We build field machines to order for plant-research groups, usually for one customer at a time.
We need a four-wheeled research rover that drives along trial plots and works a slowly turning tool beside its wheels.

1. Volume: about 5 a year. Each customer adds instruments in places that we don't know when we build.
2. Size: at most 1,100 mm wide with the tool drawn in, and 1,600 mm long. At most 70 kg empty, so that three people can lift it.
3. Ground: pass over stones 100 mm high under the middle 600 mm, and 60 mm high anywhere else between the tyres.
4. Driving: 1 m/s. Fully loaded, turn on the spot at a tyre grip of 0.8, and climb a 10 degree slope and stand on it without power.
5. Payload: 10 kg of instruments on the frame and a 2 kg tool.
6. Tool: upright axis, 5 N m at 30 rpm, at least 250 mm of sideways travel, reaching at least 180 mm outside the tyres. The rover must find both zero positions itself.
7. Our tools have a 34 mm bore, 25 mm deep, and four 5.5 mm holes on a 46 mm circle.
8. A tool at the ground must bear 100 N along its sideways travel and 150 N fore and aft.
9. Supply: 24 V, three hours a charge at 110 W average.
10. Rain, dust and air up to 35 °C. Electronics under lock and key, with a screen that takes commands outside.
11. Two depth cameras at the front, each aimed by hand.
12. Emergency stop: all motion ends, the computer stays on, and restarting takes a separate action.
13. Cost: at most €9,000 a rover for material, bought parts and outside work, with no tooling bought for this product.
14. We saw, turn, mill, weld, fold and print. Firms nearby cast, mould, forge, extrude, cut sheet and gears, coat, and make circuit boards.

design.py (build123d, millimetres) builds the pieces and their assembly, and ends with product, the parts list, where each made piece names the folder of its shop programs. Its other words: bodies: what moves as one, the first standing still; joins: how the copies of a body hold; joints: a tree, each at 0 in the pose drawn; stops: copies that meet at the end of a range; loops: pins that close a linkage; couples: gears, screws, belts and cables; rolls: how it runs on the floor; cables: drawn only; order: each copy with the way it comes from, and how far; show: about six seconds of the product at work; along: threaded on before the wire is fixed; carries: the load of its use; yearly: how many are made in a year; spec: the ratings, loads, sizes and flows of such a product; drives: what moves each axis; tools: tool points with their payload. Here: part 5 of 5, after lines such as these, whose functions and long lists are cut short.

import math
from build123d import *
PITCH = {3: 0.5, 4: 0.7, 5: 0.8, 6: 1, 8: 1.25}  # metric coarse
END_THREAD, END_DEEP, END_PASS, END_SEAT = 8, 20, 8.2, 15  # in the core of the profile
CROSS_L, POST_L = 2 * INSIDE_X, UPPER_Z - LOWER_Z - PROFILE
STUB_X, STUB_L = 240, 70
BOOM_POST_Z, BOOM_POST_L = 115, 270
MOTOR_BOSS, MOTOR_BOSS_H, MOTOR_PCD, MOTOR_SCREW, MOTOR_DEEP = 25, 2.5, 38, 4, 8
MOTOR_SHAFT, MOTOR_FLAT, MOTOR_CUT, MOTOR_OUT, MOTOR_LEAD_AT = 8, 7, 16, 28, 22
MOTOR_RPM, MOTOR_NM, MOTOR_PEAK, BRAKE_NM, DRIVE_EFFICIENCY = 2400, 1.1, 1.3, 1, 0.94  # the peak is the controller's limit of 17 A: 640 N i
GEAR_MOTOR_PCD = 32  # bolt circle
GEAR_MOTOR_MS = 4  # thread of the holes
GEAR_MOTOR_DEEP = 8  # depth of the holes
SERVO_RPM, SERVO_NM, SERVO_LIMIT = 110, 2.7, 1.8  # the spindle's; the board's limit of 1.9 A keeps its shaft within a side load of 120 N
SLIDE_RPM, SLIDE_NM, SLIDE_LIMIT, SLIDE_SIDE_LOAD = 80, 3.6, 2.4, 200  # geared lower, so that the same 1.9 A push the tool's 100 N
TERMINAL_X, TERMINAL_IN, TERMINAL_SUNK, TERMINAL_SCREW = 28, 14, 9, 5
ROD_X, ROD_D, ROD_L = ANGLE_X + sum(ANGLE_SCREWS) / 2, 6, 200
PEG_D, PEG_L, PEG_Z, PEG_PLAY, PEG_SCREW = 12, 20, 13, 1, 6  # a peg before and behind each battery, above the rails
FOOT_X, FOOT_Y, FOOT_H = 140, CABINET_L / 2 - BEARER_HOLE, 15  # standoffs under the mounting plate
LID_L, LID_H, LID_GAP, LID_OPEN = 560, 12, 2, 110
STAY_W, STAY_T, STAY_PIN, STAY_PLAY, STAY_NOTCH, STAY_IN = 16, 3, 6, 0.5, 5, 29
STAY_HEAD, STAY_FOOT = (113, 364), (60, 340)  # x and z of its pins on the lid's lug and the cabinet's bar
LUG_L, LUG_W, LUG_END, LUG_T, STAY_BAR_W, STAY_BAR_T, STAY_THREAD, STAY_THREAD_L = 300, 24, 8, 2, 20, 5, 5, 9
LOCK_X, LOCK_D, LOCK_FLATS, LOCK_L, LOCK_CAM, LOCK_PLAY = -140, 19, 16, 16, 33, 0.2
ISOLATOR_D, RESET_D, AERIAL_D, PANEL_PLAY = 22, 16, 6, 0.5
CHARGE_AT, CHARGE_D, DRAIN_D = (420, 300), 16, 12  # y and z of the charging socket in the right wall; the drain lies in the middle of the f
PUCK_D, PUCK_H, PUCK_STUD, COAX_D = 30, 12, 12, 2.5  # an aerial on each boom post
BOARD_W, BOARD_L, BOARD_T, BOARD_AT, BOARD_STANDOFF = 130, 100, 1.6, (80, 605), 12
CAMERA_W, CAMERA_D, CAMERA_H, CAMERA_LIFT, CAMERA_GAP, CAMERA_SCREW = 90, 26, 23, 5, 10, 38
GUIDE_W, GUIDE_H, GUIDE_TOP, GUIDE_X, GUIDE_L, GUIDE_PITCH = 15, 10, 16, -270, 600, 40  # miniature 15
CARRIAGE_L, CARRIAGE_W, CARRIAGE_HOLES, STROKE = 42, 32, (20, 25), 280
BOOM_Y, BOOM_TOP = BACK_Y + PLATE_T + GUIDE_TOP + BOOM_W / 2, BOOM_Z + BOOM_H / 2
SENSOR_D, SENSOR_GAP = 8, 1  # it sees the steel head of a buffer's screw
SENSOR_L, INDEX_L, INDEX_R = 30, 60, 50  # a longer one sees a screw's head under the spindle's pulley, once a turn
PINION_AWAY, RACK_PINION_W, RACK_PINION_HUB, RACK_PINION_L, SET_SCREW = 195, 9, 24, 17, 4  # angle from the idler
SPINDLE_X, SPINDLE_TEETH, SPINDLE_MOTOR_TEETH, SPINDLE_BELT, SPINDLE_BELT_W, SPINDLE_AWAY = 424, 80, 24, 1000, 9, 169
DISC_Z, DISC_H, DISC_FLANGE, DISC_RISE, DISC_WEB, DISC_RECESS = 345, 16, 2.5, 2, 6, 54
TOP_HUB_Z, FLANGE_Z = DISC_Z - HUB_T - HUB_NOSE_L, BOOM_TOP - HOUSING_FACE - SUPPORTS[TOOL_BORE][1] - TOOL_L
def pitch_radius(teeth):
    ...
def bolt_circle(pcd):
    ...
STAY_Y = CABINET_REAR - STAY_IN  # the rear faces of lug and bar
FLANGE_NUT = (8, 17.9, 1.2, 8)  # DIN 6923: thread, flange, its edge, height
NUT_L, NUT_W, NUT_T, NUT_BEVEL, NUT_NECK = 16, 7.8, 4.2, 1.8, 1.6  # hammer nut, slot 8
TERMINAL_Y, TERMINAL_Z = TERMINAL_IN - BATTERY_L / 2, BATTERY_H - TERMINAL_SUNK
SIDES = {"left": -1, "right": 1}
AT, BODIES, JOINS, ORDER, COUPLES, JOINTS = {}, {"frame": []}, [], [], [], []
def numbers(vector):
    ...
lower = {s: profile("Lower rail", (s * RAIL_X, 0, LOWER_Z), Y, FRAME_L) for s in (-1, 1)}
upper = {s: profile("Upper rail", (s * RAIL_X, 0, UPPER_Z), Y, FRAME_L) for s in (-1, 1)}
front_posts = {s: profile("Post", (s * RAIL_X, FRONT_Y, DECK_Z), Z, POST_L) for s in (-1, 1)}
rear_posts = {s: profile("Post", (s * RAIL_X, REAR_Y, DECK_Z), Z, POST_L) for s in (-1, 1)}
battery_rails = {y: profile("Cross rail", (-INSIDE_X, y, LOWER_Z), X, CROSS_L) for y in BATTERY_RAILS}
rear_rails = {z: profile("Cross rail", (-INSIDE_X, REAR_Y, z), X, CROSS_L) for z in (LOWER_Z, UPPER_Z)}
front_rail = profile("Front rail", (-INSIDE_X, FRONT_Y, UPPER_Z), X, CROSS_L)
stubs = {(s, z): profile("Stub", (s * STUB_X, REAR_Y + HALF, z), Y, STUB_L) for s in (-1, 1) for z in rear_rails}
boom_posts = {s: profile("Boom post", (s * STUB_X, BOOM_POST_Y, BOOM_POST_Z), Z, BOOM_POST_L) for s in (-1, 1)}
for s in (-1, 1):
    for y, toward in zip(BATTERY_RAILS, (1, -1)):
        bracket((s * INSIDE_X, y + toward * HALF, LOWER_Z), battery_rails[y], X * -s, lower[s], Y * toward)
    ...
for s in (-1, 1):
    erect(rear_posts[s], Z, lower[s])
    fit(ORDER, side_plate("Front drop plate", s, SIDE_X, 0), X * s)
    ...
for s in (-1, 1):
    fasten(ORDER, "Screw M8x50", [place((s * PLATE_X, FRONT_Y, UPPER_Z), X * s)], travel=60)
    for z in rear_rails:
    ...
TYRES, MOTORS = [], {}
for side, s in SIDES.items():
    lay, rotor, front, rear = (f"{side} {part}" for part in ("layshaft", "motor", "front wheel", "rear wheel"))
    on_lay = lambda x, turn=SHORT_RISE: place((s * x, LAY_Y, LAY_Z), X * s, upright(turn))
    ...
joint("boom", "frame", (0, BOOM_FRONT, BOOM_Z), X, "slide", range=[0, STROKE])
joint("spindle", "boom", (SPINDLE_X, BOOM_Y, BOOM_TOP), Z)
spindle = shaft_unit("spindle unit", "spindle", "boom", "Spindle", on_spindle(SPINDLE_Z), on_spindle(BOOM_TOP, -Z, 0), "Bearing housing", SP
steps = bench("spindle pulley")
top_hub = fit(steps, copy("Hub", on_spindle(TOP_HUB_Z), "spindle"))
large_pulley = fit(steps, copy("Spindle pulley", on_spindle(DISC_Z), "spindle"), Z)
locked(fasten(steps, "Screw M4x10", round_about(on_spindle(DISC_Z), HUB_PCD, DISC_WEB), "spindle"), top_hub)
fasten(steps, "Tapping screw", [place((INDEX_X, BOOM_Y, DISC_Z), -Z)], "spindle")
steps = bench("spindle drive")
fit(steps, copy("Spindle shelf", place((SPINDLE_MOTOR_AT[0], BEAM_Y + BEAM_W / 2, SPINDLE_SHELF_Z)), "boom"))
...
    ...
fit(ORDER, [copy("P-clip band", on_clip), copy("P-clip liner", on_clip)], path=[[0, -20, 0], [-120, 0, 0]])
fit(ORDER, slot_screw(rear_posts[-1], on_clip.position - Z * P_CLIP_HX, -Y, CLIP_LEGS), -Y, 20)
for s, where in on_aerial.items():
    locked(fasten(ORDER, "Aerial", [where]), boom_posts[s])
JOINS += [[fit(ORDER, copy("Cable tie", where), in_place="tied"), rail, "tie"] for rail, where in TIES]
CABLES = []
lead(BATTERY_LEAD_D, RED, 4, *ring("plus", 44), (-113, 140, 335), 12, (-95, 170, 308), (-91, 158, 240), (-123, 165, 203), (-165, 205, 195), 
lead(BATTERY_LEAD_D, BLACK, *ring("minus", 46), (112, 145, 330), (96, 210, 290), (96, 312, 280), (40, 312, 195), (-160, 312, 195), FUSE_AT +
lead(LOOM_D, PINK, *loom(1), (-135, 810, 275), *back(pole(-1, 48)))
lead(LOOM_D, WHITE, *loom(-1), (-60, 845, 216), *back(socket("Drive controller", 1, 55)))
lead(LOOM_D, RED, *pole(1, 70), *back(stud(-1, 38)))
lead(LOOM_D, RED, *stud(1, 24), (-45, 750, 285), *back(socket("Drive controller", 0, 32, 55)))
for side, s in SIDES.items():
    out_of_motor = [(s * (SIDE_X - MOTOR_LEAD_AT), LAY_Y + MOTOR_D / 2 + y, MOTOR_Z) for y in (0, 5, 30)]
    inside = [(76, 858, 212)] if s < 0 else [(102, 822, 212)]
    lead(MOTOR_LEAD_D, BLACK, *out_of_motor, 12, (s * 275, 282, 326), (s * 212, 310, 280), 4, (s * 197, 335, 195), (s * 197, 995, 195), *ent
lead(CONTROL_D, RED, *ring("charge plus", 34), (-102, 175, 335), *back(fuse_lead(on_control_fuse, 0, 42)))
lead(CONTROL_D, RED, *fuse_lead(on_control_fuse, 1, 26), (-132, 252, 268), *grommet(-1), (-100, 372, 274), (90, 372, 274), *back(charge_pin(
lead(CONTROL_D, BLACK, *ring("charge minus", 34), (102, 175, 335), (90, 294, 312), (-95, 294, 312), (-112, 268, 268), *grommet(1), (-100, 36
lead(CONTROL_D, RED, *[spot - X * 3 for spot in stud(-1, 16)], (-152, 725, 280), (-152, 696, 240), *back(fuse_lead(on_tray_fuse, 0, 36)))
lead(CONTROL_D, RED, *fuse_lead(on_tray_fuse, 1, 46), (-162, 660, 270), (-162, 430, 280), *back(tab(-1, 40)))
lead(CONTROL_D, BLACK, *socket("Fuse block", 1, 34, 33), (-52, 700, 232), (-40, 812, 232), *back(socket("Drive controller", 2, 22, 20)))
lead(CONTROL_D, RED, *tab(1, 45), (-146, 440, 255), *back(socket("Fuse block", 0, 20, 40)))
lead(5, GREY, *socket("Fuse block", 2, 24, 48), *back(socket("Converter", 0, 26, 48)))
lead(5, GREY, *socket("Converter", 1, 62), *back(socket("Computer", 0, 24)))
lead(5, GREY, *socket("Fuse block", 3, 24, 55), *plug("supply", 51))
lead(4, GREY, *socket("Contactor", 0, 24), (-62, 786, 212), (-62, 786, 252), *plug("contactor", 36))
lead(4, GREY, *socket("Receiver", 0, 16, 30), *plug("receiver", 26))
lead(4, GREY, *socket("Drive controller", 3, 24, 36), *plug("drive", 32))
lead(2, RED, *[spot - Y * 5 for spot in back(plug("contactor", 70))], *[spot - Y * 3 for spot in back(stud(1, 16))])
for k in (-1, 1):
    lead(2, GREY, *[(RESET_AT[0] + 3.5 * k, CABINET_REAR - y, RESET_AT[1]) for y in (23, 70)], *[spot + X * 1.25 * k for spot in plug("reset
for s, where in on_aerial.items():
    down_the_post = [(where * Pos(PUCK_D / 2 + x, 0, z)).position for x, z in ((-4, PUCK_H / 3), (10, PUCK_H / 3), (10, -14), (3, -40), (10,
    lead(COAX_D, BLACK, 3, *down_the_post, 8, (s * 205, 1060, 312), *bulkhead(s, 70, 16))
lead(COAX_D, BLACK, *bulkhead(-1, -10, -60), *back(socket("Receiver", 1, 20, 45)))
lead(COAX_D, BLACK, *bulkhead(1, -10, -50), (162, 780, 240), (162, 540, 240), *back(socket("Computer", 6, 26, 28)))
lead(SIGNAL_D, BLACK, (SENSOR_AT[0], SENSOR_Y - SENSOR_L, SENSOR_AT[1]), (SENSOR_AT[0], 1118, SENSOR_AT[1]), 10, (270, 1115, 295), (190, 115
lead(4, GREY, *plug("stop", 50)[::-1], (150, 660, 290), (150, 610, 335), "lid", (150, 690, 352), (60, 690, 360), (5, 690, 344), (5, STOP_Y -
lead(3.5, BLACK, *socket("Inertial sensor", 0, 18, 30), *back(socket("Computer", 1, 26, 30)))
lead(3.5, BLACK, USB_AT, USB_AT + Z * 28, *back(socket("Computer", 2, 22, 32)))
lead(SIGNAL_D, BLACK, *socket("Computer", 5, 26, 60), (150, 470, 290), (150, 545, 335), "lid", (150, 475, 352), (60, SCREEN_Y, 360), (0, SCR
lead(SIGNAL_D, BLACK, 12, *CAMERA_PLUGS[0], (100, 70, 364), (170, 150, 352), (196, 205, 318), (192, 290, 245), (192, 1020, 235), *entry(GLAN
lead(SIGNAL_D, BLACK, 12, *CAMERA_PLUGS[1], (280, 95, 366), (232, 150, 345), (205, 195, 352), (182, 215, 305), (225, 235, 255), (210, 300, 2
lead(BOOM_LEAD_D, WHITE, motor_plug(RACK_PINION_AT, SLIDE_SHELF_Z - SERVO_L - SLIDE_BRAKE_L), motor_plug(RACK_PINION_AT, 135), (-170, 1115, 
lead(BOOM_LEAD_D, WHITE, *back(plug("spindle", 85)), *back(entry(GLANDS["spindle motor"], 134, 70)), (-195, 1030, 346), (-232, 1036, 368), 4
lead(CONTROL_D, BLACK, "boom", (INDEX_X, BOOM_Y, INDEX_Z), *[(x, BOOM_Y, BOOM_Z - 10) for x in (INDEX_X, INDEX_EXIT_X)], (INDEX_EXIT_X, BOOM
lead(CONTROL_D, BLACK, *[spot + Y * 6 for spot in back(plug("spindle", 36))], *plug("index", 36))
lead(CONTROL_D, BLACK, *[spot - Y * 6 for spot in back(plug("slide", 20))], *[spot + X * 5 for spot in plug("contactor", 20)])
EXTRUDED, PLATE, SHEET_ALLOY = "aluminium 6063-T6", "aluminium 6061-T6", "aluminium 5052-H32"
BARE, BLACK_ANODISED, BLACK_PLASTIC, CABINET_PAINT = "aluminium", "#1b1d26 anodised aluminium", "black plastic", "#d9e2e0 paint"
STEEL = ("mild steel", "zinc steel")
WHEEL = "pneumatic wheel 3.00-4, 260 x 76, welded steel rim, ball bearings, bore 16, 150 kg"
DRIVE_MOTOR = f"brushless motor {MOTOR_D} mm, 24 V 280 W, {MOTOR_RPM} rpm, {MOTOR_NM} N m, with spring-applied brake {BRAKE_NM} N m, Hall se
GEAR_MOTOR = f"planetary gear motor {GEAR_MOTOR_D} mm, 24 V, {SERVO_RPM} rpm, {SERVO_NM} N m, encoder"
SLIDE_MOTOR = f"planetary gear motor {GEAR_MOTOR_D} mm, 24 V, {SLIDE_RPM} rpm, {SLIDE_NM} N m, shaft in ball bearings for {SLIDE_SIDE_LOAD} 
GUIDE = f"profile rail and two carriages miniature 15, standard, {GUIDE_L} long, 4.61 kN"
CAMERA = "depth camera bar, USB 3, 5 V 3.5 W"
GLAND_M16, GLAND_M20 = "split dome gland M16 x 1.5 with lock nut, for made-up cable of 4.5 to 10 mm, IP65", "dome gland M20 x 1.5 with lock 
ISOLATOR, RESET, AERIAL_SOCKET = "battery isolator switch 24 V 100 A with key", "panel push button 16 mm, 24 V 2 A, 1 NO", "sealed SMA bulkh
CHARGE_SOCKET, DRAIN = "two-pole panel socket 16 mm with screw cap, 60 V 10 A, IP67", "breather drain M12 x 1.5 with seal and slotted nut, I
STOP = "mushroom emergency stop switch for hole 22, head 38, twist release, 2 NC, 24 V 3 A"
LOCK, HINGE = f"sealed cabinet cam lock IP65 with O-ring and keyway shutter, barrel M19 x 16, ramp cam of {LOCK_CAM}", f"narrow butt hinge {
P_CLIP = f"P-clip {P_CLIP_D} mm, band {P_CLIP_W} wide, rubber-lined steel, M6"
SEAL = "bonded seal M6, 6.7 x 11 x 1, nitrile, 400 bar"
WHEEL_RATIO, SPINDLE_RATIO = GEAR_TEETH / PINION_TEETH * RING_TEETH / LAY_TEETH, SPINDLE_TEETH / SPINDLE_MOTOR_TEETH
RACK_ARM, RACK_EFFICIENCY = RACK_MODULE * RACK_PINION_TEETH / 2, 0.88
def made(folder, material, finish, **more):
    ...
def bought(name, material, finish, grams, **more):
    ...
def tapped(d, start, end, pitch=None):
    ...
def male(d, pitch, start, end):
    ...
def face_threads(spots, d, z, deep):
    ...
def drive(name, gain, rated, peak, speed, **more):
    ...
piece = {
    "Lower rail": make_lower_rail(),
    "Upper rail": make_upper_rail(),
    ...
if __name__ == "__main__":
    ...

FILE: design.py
    assembly = Compound(children=[
        *[where * piece["Lower rail"] for where in AT["Lower rail"]],  # Lower rail
        *[where * piece["Upper rail"] for where in AT["Upper rail"]],  # Upper rail
        *[where * piece["Cross rail"] for where in AT["Cross rail"]],  # Cross rail
        *[where * piece["Post"] for where in AT["Post"]],  # Post
        *[where * piece["Boom post"] for where in AT["Boom post"]],  # Boom post
        *[where * piece["Front rail"] for where in AT["Front rail"]],  # Front rail
        *[where * piece["Stub"] for where in AT["Stub"]],  # Stub
        *[where * piece["Front drop plate"] for where in AT["Front drop plate"]],  # Front drop plate
        *[where * piece["Rear drop plate"] for where in AT["Rear drop plate"]],  # Rear drop plate
        *[where * piece["Inner plate"] for where in AT["Inner plate"]],  # Inner plate
        *[where * piece["Motor plate"] for where in AT["Motor plate"]],  # Motor plate
        *[where * piece["Rear plate"] for where in AT["Rear plate"]],  # Rear plate
        *[where * piece["Axle sleeve"] for where in AT["Axle sleeve"]],  # Axle sleeve
        *[where * piece["Axle block"] for where in AT["Axle block"]],  # Axle block
        *[where * piece["Wheel spacer"] for where in AT["Wheel spacer"]],  # Wheel spacer
        *[where * piece["Ring sleeve"] for where in AT["Ring sleeve"]],  # Ring sleeve
        *[where * piece["Wheel pilot"] for where in AT["Wheel pilot"]],  # Wheel pilot
        *[where * piece["Layshaft housing"] for where in AT["Layshaft housing"]],  # Layshaft housing
        *[where * piece["Idler pin"] for where in AT["Idler pin"]],  # Idler pin
        *[where * piece["Plate spacer"] for where in AT["Plate spacer"]],  # Plate spacer
        *[where * piece["Bearing housing"] for where in AT["Bearing housing"]],  # Bearing housing
        *[where * piece["Hub"] for where in AT["Hub"]],  # Hub
        *[where * piece["Tool flange"] for where in AT["Tool flange"]],  # Tool flange
        *[where * piece["Axle"] for where in AT["Axle"]],  # Axle
        *[where * piece["Pulley flange"] for where in AT["Pulley flange"]],  # Pulley flange
        *[where * piece["Pulley ring"] for where in AT["Pulley ring"]],  # Pulley ring
        *[where * piece["Layshaft"] for where in AT["Layshaft"]],  # Layshaft
        *[where * piece["Spindle"] for where in AT["Spindle"]],  # Spindle
        *[where * piece["Rack"] for where in AT["Rack"]],  # Rack
        *[where * piece["Drive gear"] for where in AT["Drive gear"]],  # Drive gear
        *[where * piece["Motor pinion"] for where in AT["Motor pinion"]],  # Motor pinion
        *[where * piece["Rack pinion"] for where in AT["Rack pinion"]],  # Rack pinion
        *[where * piece["Left battery angle"] for where in AT["Left battery angle"]],  # Left battery angle
        *[where * piece["Right battery angle"] for where in AT["Right battery angle"]],  # Right battery angle
        *[where * piece["Clamp bar"] for where in AT["Clamp bar"]],  # Clamp bar
        *[where * piece["Bearer"] for where in AT["Bearer"]],  # Bearer
        *[where * piece["Cleat"] for where in AT["Cleat"]],  # Cleat
        *[where * piece["Boom"] for where in AT["Boom"]],  # Boom
        *[where * piece["Rack beam"] for where in AT["Rack beam"]],  # Rack beam
        *[where * piece["Battery pad"] for where in AT["Battery pad"]],  # Battery pad
        *[where * piece["Battery divider"] for where in AT["Battery divider"]],  # Battery divider
        *[where * piece["Cabinet shell"] for where in AT["Cabinet shell"]],  # Cabinet shell
        *[where * piece["Front wall"] for where in AT["Front wall"]],  # Front wall
        *[where * piece["Rear wall"] for where in AT["Rear wall"]],  # Rear wall
        *[where * piece["Lid"] for where in AT["Lid"]],  # Lid
        *[where * piece["Stay lug"] for where in AT["Stay lug"]],  # Stay lug
        *[where * piece["Stay bar"] for where in AT["Stay bar"]],  # Stay bar
        *[where * piece["Boom cap"] for where in AT["Boom cap"]],  # Boom cap
        *[where * piece["Lid gasket"] for where in AT["Lid gasket"]],  # Lid gasket
        *[where * piece["Screen gasket"] for where in AT["Screen gasket"]],  # Screen gasket
        *[where * piece["Glass gasket"] for where in AT["Glass gasket"]],  # Glass gasket
        *[where * piece["Stay"] for where in AT["Stay"]],  # Stay
        *[where * piece["End washer"] for where in AT["End washer"]],  # End washer
        *[where * piece["Shaft washer"] for where in AT["Shaft washer"]],  # Shaft washer
        *[where * piece["Rail strip"] for where in AT["Rail strip"]],  # Rail strip
        *[where * piece["Beam strip"] for where in AT["Beam strip"]],  # Beam strip
        *[where * piece["Lock plate"] for where in AT["Lock plate"]],  # Lock plate
        *[where * piece["Mounting plate"] for where in AT["Mounting plate"]],  # Mounting plate
        *[where * piece["Controller board"] for where in AT["Controller board"]],  # Controller board
        *[where * piece["Camera mount"] for where in AT["Camera mount"]],  # Camera mount
        *[where * piece["Slide shelf"] for where in AT["Slide shelf"]],  # Slide shelf
        *[where * piece["Spindle shelf"] for where in AT["Spindle shelf"]],  # Spindle shelf
        *[where * piece["Idler gear"] for where in AT["Idler gear"]],  # Idler gear
        *[where * piece["Bezel"] for where in AT["Bezel"]],  # Bezel
        *[where * piece["Buffer"] for where in AT["Buffer"]],  # Buffer
        *[where * piece["Spindle pulley"] for where in AT["Spindle pulley"]],  # Spindle pulley
        *[where * piece["Screw M3x4"] for where in AT["Screw M3x4"]],  # Screw M3x4
        *[where * piece["Screw M3x6"] for where in AT["Screw M3x6"]],  # Screw M3x6
        *[where * piece["Screw M3x8"] for where in AT["Screw M3x8"]],  # Screw M3x8
        *[where * piece["Screw M3x16"] for where in AT["Screw M3x16"]],  # Screw M3x16
        *[where * piece["Screw M4x8"] for where in AT["Screw M4x8"]],  # Screw M4x8
        *[where * piece["Screw M4x10"] for where in AT["Screw M4x10"]],  # Screw M4x10
        *[where * piece["Screw M4x12"] for where in AT["Screw M4x12"]],  # Screw M4x12
        *[where * piece["Screw M4x25"] for where in AT["Screw M4x25"]],  # Screw M4x25
        *[where * piece["Screw M5x8"] for where in AT["Screw M5x8"]],  # Screw M5x8
        *[where * piece["Screw M5x12"] for where in AT["Screw M5x12"]],  # Screw M5x12
        *[where * piece["Screw M6x8"] for where in AT["Screw M6x8"]],  # Screw M6x8
        *[where * piece["Screw M6x10"] for where in AT["Screw M6x10"]],  # Screw M6x10
        *[where * piece["Screw M6x12"] for where in AT["Screw M6x12"]],  # Screw M6x12
        *[where * piece["Screw M6x16"] for where in AT["Screw M6x16"]],  # Screw M6x16
        *[where * piece["Screw M6x25"] for where in AT["Screw M6x25"]],  # Screw M6x25
        *[where * piece["Screw M8x20"] for where in AT["Screw M8x20"]],  # Screw M8x20
        *[where * piece["Screw M8x35"] for where in AT["Screw M8x35"]],  # Screw M8x35
        *[where * piece["Screw M8x50"] for where in AT["Screw M8x50"]],  # Screw M8x50
        *[where * piece["Sunk screw M3x8"] for where in AT["Sunk screw M3x8"]],  # Sunk screw M3x8
        *[where * piece["Sunk screw M6x16"] for where in AT["Sunk screw M6x16"]],  # Sunk screw M6x16
        *[where * piece["Cap screw M3x16"] for where in AT["Cap screw M3x16"]],  # Cap screw M3x16
        *[where * piece["Cap screw M4x12"] for where in AT["Cap screw M4x12"]],  # Cap screw M4x12
        *[where * piece["Cap screw M4x20"] for where in AT["Cap screw M4x20"]],  # Cap screw M4x20
        *[where * piece["Cap screw M6x35"] for where in AT["Cap screw M6x35"]],  # Cap screw M6x35
        *[where * piece["Cap screw M8x90"] for where in AT["Cap screw M8x90"]],  # Cap screw M8x90
        *[where * piece["Bolt M5x8"] for where in AT["Bolt M5x8"]],  # Bolt M5x8
        *[where * piece["Bolt M6x10"] for where in AT["Bolt M6x10"]],  # Bolt M6x10
        *[where * piece["Bolt M6x50"] for where in AT["Bolt M6x50"]],  # Bolt M6x50
        *[where * piece["Set screw M3x4"] for where in AT["Set screw M3x4"]],  # Set screw M3x4
        *[where * piece["Set screw M4x8"] for where in AT["Set screw M4x8"]],  # Set screw M4x8
        *[where * piece["Lock nut M4"] for where in AT["Lock nut M4"]],  # Lock nut M4
        *[where * piece["Lock nut M5"] for where in AT["Lock nut M5"]],  # Lock nut M5
        *[where * piece["Lock nut M6"] for where in AT["Lock nut M6"]],  # Lock nut M6
        *[where * piece["Nut M6"] for where in AT["Nut M6"]],  # Nut M6
        *[where * piece["Flange nut M8"] for where in AT["Flange nut M8"]],  # Flange nut M8
        *[where * piece["Axle washer"] for where in AT["Axle washer"]],  # Axle washer
        *[where * piece["Support washer"] for where in AT["Support washer"]],  # Support washer
        *[where * piece["Tool support washer"] for where in AT["Tool support washer"]],  # Tool support washer
        *[where * piece["Tapping screw"] for where in AT["Tapping screw"]],  # Tapping screw

        *[where * piece["Threaded rod"] for where in AT["Threaded rod"]],  # Threaded rod
        *[where * piece["Clinch nut M3"] for where in AT["Clinch nut M3"]],  # Clinch nut M3
        *[where * piece["Clinch nut M4"] for where in AT["Clinch nut M4"]],  # Clinch nut M4
        *[where * piece["Bonded seal ring"] for where in AT["Bonded seal ring"]],  # Bonded seal ring
        *[where * piece["Bonded seal lip"] for where in AT["Bonded seal lip"]],  # Bonded seal lip
        *[where * piece["P-clip band"] for where in AT["P-clip band"]],  # P-clip band
        *[where * piece["P-clip liner"] for where in AT["P-clip liner"]],  # P-clip liner
        *[where * piece["Sensor nut"] for where in AT["Sensor nut"]],  # Sensor nut
        *[where * piece["Wing nut"] for where in AT["Wing nut"]],  # Wing nut
        *[where * piece["Slot nut"] for where in AT["Slot nut"]],  # Slot nut
        *[where * piece["Shoulder screw"] for where in AT["Shoulder screw"]],  # Shoulder screw
        *[where * piece["Board standoff"] for where in AT["Board standoff"]],  # Board standoff
        *[where * piece["Plate standoff"] for where in AT["Plate standoff"]],  # Plate standoff
        *[where * piece["Camera spacer"] for where in AT["Camera spacer"]],  # Camera spacer
        *[where * piece["Battery peg"] for where in AT["Battery peg"]],  # Battery peg
        *[where * piece["Corner bracket"] for where in AT["Corner bracket"]],  # Corner bracket
        *[where * piece["Key"] for where in AT["Key"]],  # Key
        *[where * piece["Layshaft key"] for where in AT["Layshaft key"]],  # Layshaft key
        *[where * piece["Tool key"] for where in AT["Tool key"]],  # Tool key
        *[where * piece["Circlip"] for where in AT["Circlip"]],  # Circlip
        *[where * piece["Layshaft circlip"] for where in AT["Layshaft circlip"]],  # Layshaft circlip
        *[where * piece["Spindle circlip"] for where in AT["Spindle circlip"]],  # Spindle circlip
        *[where * piece["Cable tie"] for where in AT["Cable tie"]],  # Cable tie
        *[where * piece["Bearing inner ring"] for where in AT["Bearing inner ring"]],  # Bearing inner ring
        *[where * piece["Bearing outer ring"] for where in AT["Bearing outer ring"]],  # Bearing outer ring
        *[where * piece["Large bearing inner ring"] for where in AT["Large bearing inner ring"]],  # Large bearing inner ring
        *[where * piece["Large bearing outer ring"] for where in AT["Large bearing outer ring"]],  # Large bearing outer ring
        *[where * piece["Shaft bearing inner ring"] for where in AT["Shaft bearing inner ring"]],  # Shaft bearing inner ring
        *[where * piece["Shaft bearing outer ring"] for where in AT["Shaft bearing outer ring"]],  # Shaft bearing outer ring
        *[where * piece["Tool bearing inner ring"] for where in AT["Tool bearing inner ring"]],  # Tool bearing inner ring
        *[where * piece["Tool bearing outer ring"] for where in AT["Tool bearing outer ring"]],  # Tool bearing outer ring
        *[where * piece["Tyre"] for where in AT["Tyre"]],  # Tyre
        *[where * piece["Inner tube"] for where in AT["Inner tube"]],  # Inner tube
        *[where * piece["Rim"] for where in AT["Rim"]],  # Rim
        *[where * piece["Wheel bearings"] for where in AT["Wheel bearings"]],  # Wheel bearings
        *[where * piece["Long belt"] for where in AT["Long belt"]],  # Long belt
        *[where * piece["Short belt"] for where in AT["Short belt"]],  # Short belt
        *[where * piece["Spindle belt"] for where in AT["Spindle belt"]],  # Spindle belt
        *[where * piece["Layshaft pulley"] for where in AT["Layshaft pulley"]],  # Layshaft pulley
        *[where * piece["Spindle motor pulley"] for where in AT["Spindle motor pulley"]],  # Spindle motor pulley
        *[where * piece["Drive motor"] for where in AT["Drive motor"]],  # Drive motor
        *[where * piece["Drive motor cap"] for where in AT["Drive motor cap"]],  # Drive motor cap
        *[where * piece["Drive motor shaft"] for where in AT["Drive motor shaft"]],  # Drive motor shaft
        *[where * piece["Gear motor gearbox"] for where in AT["Gear motor gearbox"]],  # Gear motor gearbox
        *[where * piece["Gear motor can"] for where in AT["Gear motor can"]],  # Gear motor can
        *[where * piece["Gear motor shaft"] for where in AT["Gear motor shaft"]],  # Gear motor shaft
        *[where * piece["Slide motor gearbox"] for where in AT["Slide motor gearbox"]],  # Slide motor gearbox
        *[where * piece["Slide motor can"] for where in AT["Slide motor can"]],  # Slide motor can
        *[where * piece["Slide motor shaft"] for where in AT["Slide motor shaft"]],  # Slide motor shaft
        *[where * piece["Guide rail"] for where in AT["Guide rail"]],  # Guide rail
        *[where * piece["Carriage"] for where in AT["Carriage"]],  # Carriage
        *[where * piece["Battery"] for where in AT["Battery"]],  # Battery
        *[where * piece["Ring terminal"] for where in AT["Ring terminal"]],  # Ring terminal
        *[where * piece["Small ring terminal"] for where in AT["Small ring terminal"]],  # Small ring terminal
        *[where * piece["Link fuse"] for where in AT["Link fuse"]],  # Link fuse
        *[where * piece["Terminal boot"] for where in AT["Terminal boot"]],  # Terminal boot
        *[where * piece["Fuse box"] for where in AT["Fuse box"]],  # Fuse box
        *[where * piece["Control fuse"] for where in AT["Control fuse"]],  # Control fuse
        *[where * piece["Computer"] for where in AT["Computer"]],  # Computer
        *[where * piece["Drive controller"] for where in AT["Drive controller"]],  # Drive controller
        *[where * piece["Contactor"] for where in AT["Contactor"]],  # Contactor
        *[where * piece["Fuse block"] for where in AT["Fuse block"]],  # Fuse block
        *[where * piece["Converter"] for where in AT["Converter"]],  # Converter
        *[where * piece["Inertial sensor"] for where in AT["Inertial sensor"]],  # Inertial sensor
        *[where * piece["Receiver"] for where in AT["Receiver"]],  # Receiver
        *[where * piece["Screen"] for where in AT["Screen"]],  # Screen
        *[where * piece["Camera"] for where in AT["Camera"]],  # Camera
        *[where * piece["Camera optics"] for where in AT["Camera optics"]],  # Camera optics
        *[where * piece["Motor gland"] for where in AT["Motor gland"]],  # Motor gland
        *[where * piece["Boom gland"] for where in AT["Boom gland"]],  # Boom gland
        *[where * piece["Signal gland"] for where in AT["Signal gland"]],  # Signal gland
        *[where * piece["Gland nut M16"] for where in AT["Gland nut M16"]],  # Gland nut M16
        *[where * piece["Loom gland"] for where in AT["Loom gland"]],  # Loom gland
        *[where * piece["Gland nut M20"] for where in AT["Gland nut M20"]],  # Gland nut M20
        *[where * piece["Grommet"] for where in AT["Grommet"]],  # Grommet
        *[where * piece["Blind grommet"] for where in AT["Blind grommet"]],  # Blind grommet
        *[where * piece["Boom grommet"] for where in AT["Boom grommet"]],  # Boom grommet
        *[where * piece["Index grommet"] for where in AT["Index grommet"]],  # Index grommet
        *[where * piece["Main switch"] for where in AT["Main switch"]],  # Main switch
        *[where * piece["Isolator"] for where in AT["Isolator"]],  # Isolator
        *[where * piece["Isolator nut"] for where in AT["Isolator nut"]],  # Isolator nut
        *[where * piece["Reset button"] for where in AT["Reset button"]],  # Reset button
        *[where * piece["Reset button nut"] for where in AT["Reset button nut"]],  # Reset button nut
        *[where * piece["Aerial"] for where in AT["Aerial"]],  # Aerial
        *[where * piece["Aerial socket"] for where in AT["Aerial socket"]],  # Aerial socket
        *[where * piece["Aerial nut"] for where in AT["Aerial nut"]],  # Aerial nut
        *[where * piece["Charge socket"] for where in AT["Charge socket"]],  # Charge socket
        *[where * piece["Charge socket nut"] for where in AT["Charge socket nut"]],  # Charge socket nut
        *[where * piece["Drain"] for where in AT["Drain"]],  # Drain
        *[where * piece["Drain nut"] for where in AT["Drain nut"]],  # Drain nut
        *[where * piece["Home sensor"] for where in AT["Home sensor"]],  # Home sensor
        *[where * piece["Index sensor"] for where in AT["Index sensor"]],  # Index sensor
        *[where * piece["Stop button body"] for where in AT["Stop button body"]],  # Stop button body
        *[where * piece["Stop button head"] for where in AT["Stop button head"]],  # Stop button head
        *[where * piece["Stop button nut"] for where in AT["Stop button nut"]],  # Stop button nut
        *[where * piece["Stop button contacts"] for where in AT["Stop button contacts"]],  # Stop button contacts
        *[where * piece["Lock barrel"] for where in AT["Lock barrel"]],  # Lock barrel
        *[where * piece["Lock plug"] for where in AT["Lock plug"]],  # Lock plug
        *[where * piece["Lock nut"] for where in AT["Lock nut"]],  # Lock nut
        *[where * piece["Lock cam"] for where in AT["Lock cam"]],  # Lock cam
        *[where * piece["Fixed leaf"] for where in AT["Fixed leaf"]],  # Fixed leaf
        *[where * piece["Moving leaf"] for where in AT["Moving leaf"]],  # Moving leaf
    ])

product = {
    "name": "Four-wheeled field research rover",
    "yearly": 5,
    "pieces": {
        "Lower rail": made("lower_rail", EXTRUDED, BLACK_ANODISED),
        "Upper rail": made("upper_rail", EXTRUDED, BLACK_ANODISED),
        "Cross rail": made("cross_rail", EXTRUDED, BLACK_ANODISED),
        "Post": made("post", EXTRUDED, BLACK_ANODISED),
        "Boom post": made("boom_post", EXTRUDED, BLACK_ANODISED, threads=[tapped(END_THREAD, (0, 0, BOOM_POST_L), (0, 0, BOOM_POST_L - END_DEEP))]),
        "Front rail": made("front_rail", EXTRUDED, BLACK_ANODISED, threads=[tapped(END_THREAD, (0, 0, 0), (0, 0, END_DEEP)), tapped(END_THREAD, (0, 0, CROSS_L), (0, 0, CROSS_L - END_DEEP))]),
        "Stub": made("stub", EXTRUDED, BLACK_ANODISED, threads=[tapped(END_THREAD, (0, 0, STUB_L), (0, 0, STUB_L - END_DEEP))]),
        "Front drop plate": made("front_drop_plate", PLATE, BARE),
        "Rear drop plate": made("rear_drop_plate", PLATE, BARE),
        "Inner plate": made("inner_plate", PLATE, BARE),
        "Motor plate": made("motor_plate", PLATE, BARE),
        "Rear plate": made("rear_plate", PLATE, BARE),
        "Axle sleeve": made("axle_sleeve", PLATE, BARE),
        "Axle block": made("axle_block", PLATE, BLACK_ANODISED),
        "Wheel spacer": made("wheel_spacer", PLATE, BARE),
        "Ring sleeve": made("ring_sleeve", PLATE, BARE),
        "Wheel pilot": made("wheel_pilot", PLATE, BLACK_ANODISED),
        "Layshaft housing": made("layshaft_housing", PLATE, BARE),
        "Idler pin": made("idler_pin", PLATE, BARE),
        "Plate spacer": made("plate_spacer", PLATE, BLACK_ANODISED),
        "Bearing housing": made("bearing_housing", PLATE, BLACK_ANODISED),
        "Hub": made("hub", PLATE, BLACK_ANODISED),
        "Tool flange": made("tool_flange", PLATE, BLACK_ANODISED),
        "Axle": made("axle", "steel C45", "zinc steel"),
        "Pulley flange": made("pulley_flange", PLATE, BARE),
        "Pulley ring": made("pulley_ring", "PA12", "light grey plastic"),
        "Layshaft": made("layshaft", "steel C45", "zinc steel"),
        "Spindle": made("spindle", "steel C45", "zinc steel"),
        "Rack": made("rack", "acetal (POM)", BLACK_PLASTIC),
        "Drive gear": made("drive_gear", "acetal (POM)", BLACK_PLASTIC),
        "Motor pinion": made("motor_pinion", "steel C45", "blackened steel"),
        "Rack pinion": made("rack_pinion", "steel C45", "blackened steel"),
        "Left battery angle": made("left_battery_angle", EXTRUDED, BARE),
        "Right battery angle": made("right_battery_angle", EXTRUDED, BARE),
        "Clamp bar": made("clamp_bar", EXTRUDED, BARE),
        "Bearer": made("bearer", EXTRUDED, BARE),
        "Cleat": made("cleat", EXTRUDED, BARE),
        "Boom": made("boom", EXTRUDED, BARE),
        "Rack beam": made("rack_beam", EXTRUDED, BARE),
        "Battery pad": made("battery_pad", "foam", "black foam"),
        "Battery divider": made("battery_divider", "plywood", "#ddd0c0 plywood"),
        "Cabinet shell": made("cabinet_shell", "steel DC01", CABINET_PAINT),
        "Front wall": made("front_wall", "steel DC01", CABINET_PAINT),
        "Rear wall": made("rear_wall", "steel DC01", CABINET_PAINT),
        "Lid": made("lid", "steel DC01", CABINET_PAINT),
        "Stay lug": made("stay_lug", "steel DC01", CABINET_PAINT),
        "Stay bar": made("stay_bar", "mild steel S235", CABINET_PAINT),
        "Boom cap": made("boom_cap", "PA12", "light grey plastic"),
        "Lid gasket": made("lid_gasket", "foam", "black foam"),
        "Screen gasket": made("screen_gasket", "foam", "black foam"),
        "Glass gasket": made("glass_gasket", "foam", "black foam"),
        "Stay": made("stay", "steel DC01", "zinc steel"),
        "End washer": made("end_washer", "stainless steel 304", "stainless steel"),
        "Shaft washer": made("shaft_washer", "stainless steel 304", "stainless steel"),
        "Rail strip": made("rail_strip", PLATE, BARE),
        "Beam strip": made("beam_strip", PLATE, BARE),
        "Lock plate": made("lock_plate", "stainless steel 304", "stainless steel"),
        "Mounting plate": made("mounting_plate", SHEET_ALLOY, BARE),
        "Controller board": made("controller_board", "FR4", "green"),
        "Camera mount": made("camera_mount", SHEET_ALLOY, BARE),
        "Slide shelf": made("slide_shelf", SHEET_ALLOY, BARE),
        "Spindle shelf": made("spindle_shelf", SHEET_ALLOY, BARE),
        "Idler gear": made("idler_gear", "acetal (POM)", BLACK_PLASTIC),
        "Bezel": made("bezel", "PA12", BLACK_PLASTIC),
        "Buffer": made("buffer", "PA12", BLACK_PLASTIC),
        "Spindle pulley": made("spindle_pulley", "PA12", BLACK_PLASTIC),
        "Screw M3x4": {"bought": "ISO7380 M3x4"},
        "Screw M3x6": {"bought": "ISO7380 M3x6"},
        "Screw M3x8": {"bought": "ISO7380 M3x8"},
        "Screw M3x16": {"bought": "ISO7380 M3x16"},
        "Screw M4x8": {"bought": "ISO7380 M4x8"},
        "Screw M4x10": {"bought": "ISO7380 M4x10"},
        "Screw M4x12": {"bought": "ISO7380 M4x12"},
        "Screw M4x25": {"bought": "ISO7380 M4x25"},
        "Screw M5x8": {"bought": "ISO7380 M5x8"},
        "Screw M5x12": {"bought": "ISO7380 M5x12"},
        "Screw M6x8": {"bought": "ISO7380 M6x8"},
        "Screw M6x10": {"bought": "ISO7380 M6x10"},
        "Screw M6x12": {"bought": "ISO7380 M6x12"},
        "Screw M6x16": {"bought": "ISO7380 M6x16", "finish": "zinc steel"},
        "Screw M6x25": {"bought": "ISO7380 M6x25"},
        "Screw M8x20": {"bought": "ISO7380 M8x20", "finish": "zinc steel"},
        "Screw M8x35": {"bought": "ISO7380 M8x35", "finish": "zinc steel"},
        "Screw M8x50": {"bought": "ISO7380 M8x50", "finish": "zinc steel"},
        "Sunk screw M3x8": {"bought": "ISO10642 M3x8"},
        "Sunk screw M6x16": {"bought": "ISO10642 M6x16", "finish": "zinc steel"},
        "Cap screw M3x16": {"bought": "ISO4762 M3x16"},
        "Cap screw M4x12": {"bought": "ISO4762 M4x12"},
        "Cap screw M4x20": {"bought": "ISO4762 M4x20"},
        "Cap screw M6x35": {"bought": "ISO4762 M6x35"},
        "Cap screw M8x90": {"bought": "ISO4762 M8x90", "finish": "zinc steel"},
        "Bolt M5x8": {"bought": "ISO4017 M5x8"},
        "Bolt M6x10": {"bought": "ISO4017 M6x10"},
        "Bolt M6x50": {"bought": "ISO4017 M6x50"},
        "Set screw M3x4": {"bought": "ISO4026 M3x4"},
        "Set screw M4x8": {"bought": "ISO4026 M4x8"},
        "Lock nut M4": {"bought": "ISO10511 M4"},
        "Lock nut M5": {"bought": "ISO7040 M5"},
        "Lock nut M6": {"bought": "ISO7040 M6"},
        "Nut M6": {"bought": "ISO4032 M6"},
        "Flange nut M8": bought("flange nut M8, class 8, zinc plated, DIN 6923", *STEEL, 7.9, threads=[tapped(8, (0, 0, 0), (0, 0, FLANGE_NUT[3]))]),
        "Axle washer": bought("heavy hardened washer DIN 6340 M8, 23 x 4, zinc-plated", "steel C45", "zinc steel", 11),
        "Support washer": bought("support washer DIN 988 15 x 21 x 1.5", "spring steel", "steel", 2),
        "Tool support washer": bought("support washer DIN 988 20 x 28 x 2", "spring steel", "steel", 4.7),
        "Tapping screw": {"bought": "TAPPING 2.9x9.5"},
        "Threaded rod": {"bought": f"ROD M{ROD_D}x{ROD_L}"},
        "Clinch nut M3": {"bought": "CLINCH M3"},
        "Clinch nut M4": {"bought": "CLINCH M4"},
        "Bonded seal ring": bought(SEAL, *STEEL, 0.3),
        "Bonded seal lip": bought(SEAL, "rubber NBR", "black rubber", 0.03),
        "P-clip band": bought(P_CLIP, *STEEL, 12.4),
        "P-clip liner": bought(P_CLIP, "rubber", "black rubber", 2.5, flexible=True),
        "Sensor nut": {"bought": "ISO4035 M8x1"},
        "Wing nut": bought("self-locking wing nut M6 with nylon ring, span 33, steel", *STEEL, 8, threads=[tapped(6, (0, 0, 0), (0, 0, 10))]),
        "Slot nut": bought("hammer nut for profile 30, slot 8, M6, steel", *STEEL, 3.2, threads=[tapped(6, (0, 0, NUT_NECK), (0, 0, -NUT_T))]),
        "Shoulder screw": bought("low-head shoulder screw 6 x 3.5, M5, stainless", "stainless steel 304", "stainless steel", 3, threads=[male(STAY_THREAD, 0.8, -STAY_T - STAY_PLAY, -STAY_T - STAY_PLAY - STAY_THREAD_L)]),
        "Board standoff": bought("brass pillar M3 x 12, tapped right through, 5.5 across flats", "brass", "brass", 2, threads=[tapped(3, (0, 0, z), (0, 0, BOARD_STANDOFF / 2)) for z in (0, BOARD_STANDOFF)]),
        "Plate standoff": bought("brass pillar M6 x 15, tapped right through, 10 across flats", "brass", "brass", 8.2, threads=[tapped(6, (0, 0, z), (0, 0, FOOT_H / 2)) for z in (0, FOOT_H)]),
        "Camera spacer": bought("aluminium round spacer M3 x 10, plain, outside 6", "aluminium", BARE, 0.5),
        "Battery peg": bought("black anodised pillar M6 x 20, round 12, tapped right through", "aluminium", BLACK_ANODISED, 4.8, threads=[tapped(PEG_SCREW, (0, 0, 0), (0, 0, PEG_L))]),
        "Corner bracket": bought("corner bracket 30 x 30 for profile 30, slot 8, die-cast aluminium", "aluminium", BARE, 21),
        "Key": bought("parallel key DIN 6885 A 5 x 5 x 14", "steel C45", "steel", 2.5),
        "Layshaft key": bought("parallel key DIN 6885 A 5 x 5 x 40", "steel C45", "steel", 7.6),
        "Tool key": bought("parallel key DIN 6885 A 6 x 6 x 20", "steel C45", "steel", 5.3),
        "Circlip": bought("bore circlip DIN 472 26 x 1.2, groove 27.2 x 1.3", "spring steel", "blackened steel", 1.6, flexible=True),
        "Layshaft circlip": bought("bore circlip DIN 472 32 x 1.2, groove 33.7 x 1.3", "spring steel", "blackened steel", 2.2, flexible=True),
        "Spindle circlip": bought("bore circlip DIN 472 42 x 1.75, groove 44.5 x 1.85", "spring steel", "blackened steel", 5.4, flexible=True),
        "Cable tie": bought("cable tie 3.6 x 200, nylon, 180 N", "PA6", BLACK_PLASTIC, 0.8, flexible=True),
        "Bearing inner ring": {"bought": "BEARING 6000"},
        "Bearing outer ring": {"bought": "BEARING 6000"},
        "Large bearing inner ring": {"bought": "BEARING 6001"},
        "Large bearing outer ring": {"bought": "BEARING 6001"},
        "Shaft bearing inner ring": {"bought": "BEARING 6002"},
        "Shaft bearing outer ring": {"bought": "BEARING 6002"},
        "Tool bearing inner ring": {"bought": "BEARING 6004"},
        "Tool bearing outer ring": {"bought": "BEARING 6004"},
        "Tyre": bought(WHEEL, "rubber", "#2c3236 rubber", 780),
        "Inner tube": bought(WHEEL, "rubber", "black rubber", 180),
        "Rim": bought(WHEEL, "mild steel", "light grey paint", 755),
        "Wheel bearings": bought(WHEEL, *STEEL, 115),
        "Long belt": bought("high-power timing belt HTD 2160-5M-15", "rubber", "#30363c rubber", 125, flexible=True),
        "Short belt": bought("carbon-cord timing belt 600-5M-15, working pull 900 N", "rubber", "#30363c rubber", 35, flexible=True),
        "Spindle belt": bought("timing belt HTD 1000-5M-9", "rubber", "black rubber", 35, flexible=True),
        "Layshaft pulley": bought("flanged steel timing pulley HTD 5M, 22 teeth, 15 mm belt, bore 15, keyway", "steel C45", "zinc steel", 120),
        "Spindle motor pulley": bought("hubless timing pulley HTD 5M, 24 teeth, for belt 9, bore 8", "aluminium", BLACK_ANODISED, 45, threads=[tapped(SET_SCREW, (pitch_radius(SPINDLE_MOTOR_TEETH) - 3, 0, DISC_H / 2), (MOTOR_SHAFT / 2, 0, DISC_H / 2))]),
        "Drive motor": bought(DRIVE_MOTOR, "aluminium", "#8a939a paint", 1280, threads=face_threads(bolt_circle(MOTOR_PCD), MOTOR_SCREW, 0, MOTOR_DEEP)),
        "Drive motor cap": bought(DRIVE_MOTOR, "ABS", "white plastic", 60),
        "Drive motor shaft": bought(DRIVE_MOTOR, "steel C45", "steel", 14),
        "Gear motor gearbox": bought(GEAR_MOTOR, "mild steel", "steel", 350, threads=face_threads(bolt_circle(GEAR_MOTOR_PCD), GEAR_MOTOR_MS, 0, GEAR_MOTOR_DEEP)),
        "Gear motor can": bought(GEAR_MOTOR, *STEEL, 352),
        "Gear motor shaft": bought(GEAR_MOTOR, "steel C45", "steel", 12),
        "Slide motor gearbox": bought(SLIDE_MOTOR, "mild steel", "steel", 350, threads=face_threads(bolt_circle(GEAR_MOTOR_PCD), GEAR_MOTOR_MS, 0, GEAR_MOTOR_DEEP)),
        "Slide motor can": bought(SLIDE_MOTOR, *STEEL, 470),
        "Slide motor shaft": bought(SLIDE_MOTOR, "steel C45", "steel", 12),
        "Guide rail": bought(GUIDE, "stainless steel 420", "steel", 636),
        "Carriage": bought(GUIDE, "stainless steel 420", "steel", 59, threads=face_threads([(a * CARRIAGE_HOLES[0] / 2, b * CARRIAGE_HOLES[1] / 2) for a in (-1, 1) for b in (-1, 1)], 3, GUIDE_TOP, 4)),
        "Battery": bought("sealed lead-acid battery 12 V 20 Ah, M5 terminals", "ABS", "#1a1d22 plastic", 5500, threads=face_threads([(k * TERMINAL_X, TERMINAL_Y) for k in (-1, 1)], TERMINAL_SCREW, TERMINAL_Z, 9)),
        "Ring terminal": bought("insulated crimp ring terminal M5, 6 mm2", "copper", "blue plastic", 2),
        "Small ring terminal": bought("insulated crimp ring terminal M5, 1.5 mm2", "copper", "red plastic", 0.6),
        "Link fuse": bought("bolt-down MIDI fuse 50 A 32 V, holes M5 at 30", "PA6", BLACK_PLASTIC, 5),
        "Terminal boot": bought("push-on boot for an M5 battery terminal", "rubber EPDM", "black rubber", 2.5),
        "Fuse box": bought("sealed fuse holder with 40 A 32 V blade fuse and return stud", "PA6", BLACK_PLASTIC, 45),
        "Control fuse": bought("sealed fuse holder with 10 A 32 V mini blade fuse", "PA6", BLACK_PLASTIC, 12),
        "Computer": bought("fanless computer 12 V 25 W with Wi-Fi and its aerial socket, five USB and display port", "aluminium", BLACK_ANODISED, 650),
        "Drive controller": bought("two-channel brushless motor controller 24 V, 20 A a channel, Hall and encoder inputs, hardware enable and two brake outputs", "aluminium", BLACK_ANODISED, 450),
        "Contactor": bought("DC contactor 50 A with mirror contact, coil 24 V 2 W", "PA6", BLACK_PLASTIC, 130),
        "Fuse block": bought("blade fuse block, six ways with return bar, 32 V, 5 and 10 A fuses", "PA6", BLACK_PLASTIC, 90),
        "Converter": bought("DC-DC converter 24 V to 12 V 10 A", "aluminium", BARE, 260),
        "Inertial sensor": bought("inertial sensor, gyroscope and accelerometer, USB, 5 V 0.3 W", "aluminium", "orange paint", 35),
        "Receiver": bought("radio control receiver 2.4 GHz, 5 V 0.3 W", "ABS", BLACK_PLASTIC, 15),
        "Screen": bought("touch screen 10 inch, bonded glass front IP65, USB-C, 5 V 6 W", "glass", "#26318a plastic", 330),
        "Camera": bought(CAMERA, "aluminium", "#b9b0a6 paint", 85, threads=[tapped(3, (k * CAMERA_SCREW, 0, CAMERA_H / 4), (k * CAMERA_SCREW, -6, CAMERA_H / 4)) for k in (-1, 1)]),
        "Camera optics": bought(CAMERA, "glass", BLACK_PLASTIC, 3),
        "Motor gland": bought(GLAND_M16, "PA6", "light grey plastic", 6, threads=[male(16, 1.5, 0, -8)]),
        "Boom gland": bought(GLAND_M16, "PA6", "light grey plastic", 6, threads=[male(16, 1.5, 0, -8)]),
        "Signal gland": bought(GLAND_M16, "PA6", "light grey plastic", 6, threads=[male(16, 1.5, 0, -8)]),
        "Gland nut M16": bought(GLAND_M16, "PA6", "light grey plastic", 2, threads=[tapped(16, (0, 0, 0), (0, 0, 5), 1.5)]),
        "Loom gland": bought(GLAND_M20, "PA6", "light grey plastic", 10, threads=[male(20, 1.5, 0, -8)]),
        "Gland nut M20": bought(GLAND_M20, "PA6", "light grey plastic", 2, threads=[tapped(20, (0, 0, 0), (0, 0, 6), 1.5)]),
        "Grommet": bought("membrane grommet for hole 20, sheet 1", "rubber EPDM", "black rubber", 2),
        "Blind grommet": bought("blind grommet for hole 20, sheet 1", "rubber EPDM", "black rubber", 2),
        "Boom grommet": bought("open grommet for hole 16, bore 7, wall 3", "rubber EPDM", "black rubber", 1),
        "Index grommet": bought("open grommet for hole 8, bore 3, wall 3", "rubber EPDM", "black rubber", 0.3),
        "Main switch": bought("round rocker switch 20 mm, 24 V DC 16 A, snap-in, IP65", "PA6", BLACK_PLASTIC, 6),
        "Isolator": bought(ISOLATOR, "PA6", "red plastic", 85, threads=[male(ISOLATOR_D, 1.5, 0, 16)]),
        "Isolator nut": bought(ISOLATOR, "PA6", BLACK_PLASTIC, 2, threads=[tapped(ISOLATOR_D, (0, 0, 0), (0, 0, 5), 1.5)]),
        "Reset button": bought(RESET, "stainless steel 304", "stainless steel", 14, threads=[male(RESET_D, 1, 0, -18)]),
        "Reset button nut": bought(RESET, "brass", "nickel", 2, threads=[tapped(RESET_D, (0, 0, 0), (0, 0, 3), 1)]),
        "Aerial": bought("puck aerial 2.4 GHz, 30 x 12, stud M8, with lead, IP67", "ABS", BLACK_PLASTIC, 20, threads=[male(END_THREAD, PITCH[END_THREAD], 0, -PUCK_STUD)]),
        "Aerial socket": bought(AERIAL_SOCKET, "brass", "brass", 6, threads=[male(AERIAL_D, 0.75, 0, -10)]),

        "Aerial nut": bought(AERIAL_SOCKET, "brass", "brass", 0.5, threads=[tapped(AERIAL_D, (0, 0, 0), (0, 0, 2), 0.75)]),
        "Charge socket": bought(CHARGE_SOCKET, "PA6", BLACK_PLASTIC, 9, threads=[male(CHARGE_D, 1, 0, -12)]),
        "Charge socket nut": bought(CHARGE_SOCKET, "PA6", BLACK_PLASTIC, 1, threads=[tapped(CHARGE_D, (0, 0, 0), (0, 0, 3), 1)]),
        "Drain": bought(DRAIN, "PA6", "light grey plastic", 3, threads=[male(DRAIN_D, 1.5, 0, -7)]),
        "Drain nut": bought(DRAIN, "PA6", "light grey plastic", 1, threads=[tapped(DRAIN_D, (0, 0, 0), (0, 0, 5), 1.5)]),
        "Home sensor": bought("inductive proximity sensor M8 x 1, 2 mm, NPN, 24 V", "brass", "nickel", 10, threads=[male(SENSOR_D, 1, 0, SENSOR_L)]),
        "Index sensor": bought("inductive proximity sensor M8 x 1, long body, 2 mm, NPN, 24 V", "brass", "nickel", 18, threads=[male(SENSOR_D, 1, 0, INDEX_L)]),
        "Stop button body": bought(STOP, "PA6", "#f2cf12 plastic", 14, threads=[male(22, 1.5, 0, -13)]),
        "Stop button head": bought(STOP, "PA6", "#e8303a plastic", 12),
        "Stop button nut": bought(STOP, "PA6", BLACK_PLASTIC, 2, threads=[tapped(22, (0, 0, 0), (0, 0, 5), 1.5)]),
        "Stop button contacts": bought(STOP, "PA6", "dark grey plastic", 26),
        "Lock barrel": bought(LOCK, "zinc", "chrome", 16, threads=[male(LOCK_D, 1, 0, -LOCK_L)]),
        "Lock plug": bought(LOCK, "zinc", "chrome", 14),
        "Lock nut": bought(LOCK, *STEEL, 4, threads=[tapped(LOCK_D, (0, 0, 0), (0, 0, 4), 1)]),
        "Lock cam": bought(LOCK, *STEEL, 11),
        "Fixed leaf": bought(HINGE, "stainless steel 304", "stainless steel", 21),
        "Moving leaf": bought(HINGE, "stainless steel 304", "stainless steel", 13),
    },
    "bodies": BODIES,
    "joins": JOINS,
    "joints": JOINTS,
    "stops": [
        {"joint": "boom", "at": 0, "between": [buffers[1], carriages[1]]},
        {"joint": "boom", "at": STROKE, "between": [buffers[0], carriages[0]]},
        {"joint": "lid", "at": 0, "between": [gasket, shell]},
        {"joint": "lid", "at": LID_OPEN, "between": [stay, stay_pin]},
    ],
    "loops": [{"between": ["stay", "frame"], "type": "slot", "at": [STAY_FOOT[0], STAY_Y + STAY_T / 2, STAY_FOOT[1]], "axis": [0, 1, 0], "along": numbers(STAY_ALONG)}],
    "couples": COUPLES,
    "rolls": {"along": [0, -1, 0], "wheels": TYRES},
    "drives": [
        *[drive(f"{side} front wheel", WHEEL_RATIO * DRIVE_EFFICIENCY, MOTOR_NM, MOTOR_PEAK, 6 * MOTOR_RPM / WHEEL_RATIO, brake=True) for side in SIDES],
        drive("boom", 1000 * RACK_EFFICIENCY / RACK_ARM, SLIDE_LIMIT, SLIDE_LIMIT, math.radians(6 * SLIDE_RPM) * RACK_ARM, brake=True),
        drive("spindle", SPINDLE_RATIO * DRIVE_EFFICIENCY, SERVO_LIMIT, SERVO_LIMIT, 6 * SERVO_RPM / SPINDLE_RATIO),
    ],
    "tools": [{"on": tool_flange, "at": [SPINDLE_X, BOOM_Y, FLANGE_Z], "payload_kg": 2}],
    "carries": [{"on": list(upper.values()), "newtons": 100}],
    # Supply rails, drivers and cables
    #   24 V battery rail: two 12 V 20 Ah batteries, linked by a 50 A fuse that guards both leads; red and black 6 mm2 leads to the 40 A fuse box. Boots cover all four posts.
    #     The pink core of the loom goes on to the keyed isolator, which all other rails hang on. The white core is their only return, by the drive controller's minus.
    #   Charging, 5 A: thin red lead (1.5 mm2) with a 10 A fuse beside the battery, and thin black lead, to the socket in the right wall. They feed nothing else.
    #   24 V drive rail, 34 A peak: isolator, contactor, drive controller. A 100 ohm resistor on the board precharges the controller before the contactor closes.
    #     Left and right motor, 14 A rated, limited to 17 A each: one channel each; one cable carries phases (1.5 mm2), brake (0.4 A), Hall sensors and encoder.
    #   24 V control rail, 8 A peak: isolator, 10 A fuse on the mounting plate, main switch, fuse block; its return goes to the drive controller's second minus terminal.
    #   12 V, 4 A: converter, to the computer. Screen, both cameras, inertial sensor and the board's microcontroller hang on its USB.
    #   24 V boom rail, 4 A peak: fuse block, stop relay on the board, two H-bridges.
    #     Slide and spindle motor, limited to 1.9 A each: one white cable each, with the encoder's cores; the spindle's also has those of the index sensor.
    #     The slide's also has those of its brake, which lies across the contactor's coil; the board's line to both carries 0.33 A.
    #   5 V, 0.5 A: regulator on the board, to microcontroller, encoders and receiver. Home sensor, index sensor and drive controller's logic take 24 V from the board.
    #   The stop button's first contact drops relay and contactor, so it cuts all four motors and closes the slide's brake. Its second cuts the drive controller's enable line, which also feeds both wheel brakes.
    #   The reset button latches them again through the contactor's mirror contact, so a welded contactor leaves the rover stopped.
    #   Springs close the brakes whenever power fails; the wheels' hold 28 N m a side, against 8 on a slope of 10 degrees. There is no fan.
    #   Plugs on the board are alike only where their pins are. JST XH: reset 2 ways, sensors 3, stop button 4, contactor 5, drive controller 6. JST PH: receiver 3. JST VH: supply 2, boom motors 6.
    "cables": CABLES,
    "order": ORDER,
    "show": [
        {"move": {"roll": 700}, "seconds": 1.5},
        {"move": {"boom": STROKE}, "seconds": 2.1},
        {"move": {"spindle": 300}, "seconds": 1.6, "steady": True},
        {"move": {"boom": 0, "roll": 0}, "seconds": 2.1},
    ],
    "spec": {
        "grams": 55000,  # an estimate: 50 kg for the rover and 5 for its boom
        "volts": 24,
        "watts": 110,
        "run_hours": 3,
        "loads": [{"on": tool_flange, "newtons": newtons, "way": way, "at": [SPINDLE_X, BOOM_Y, 0]} for newtons, way in ((100, [-1, 0, 0]), (150, [0, 1, 0]))],  # on a tool at the ground: the slide's push, and a snag
    },
}
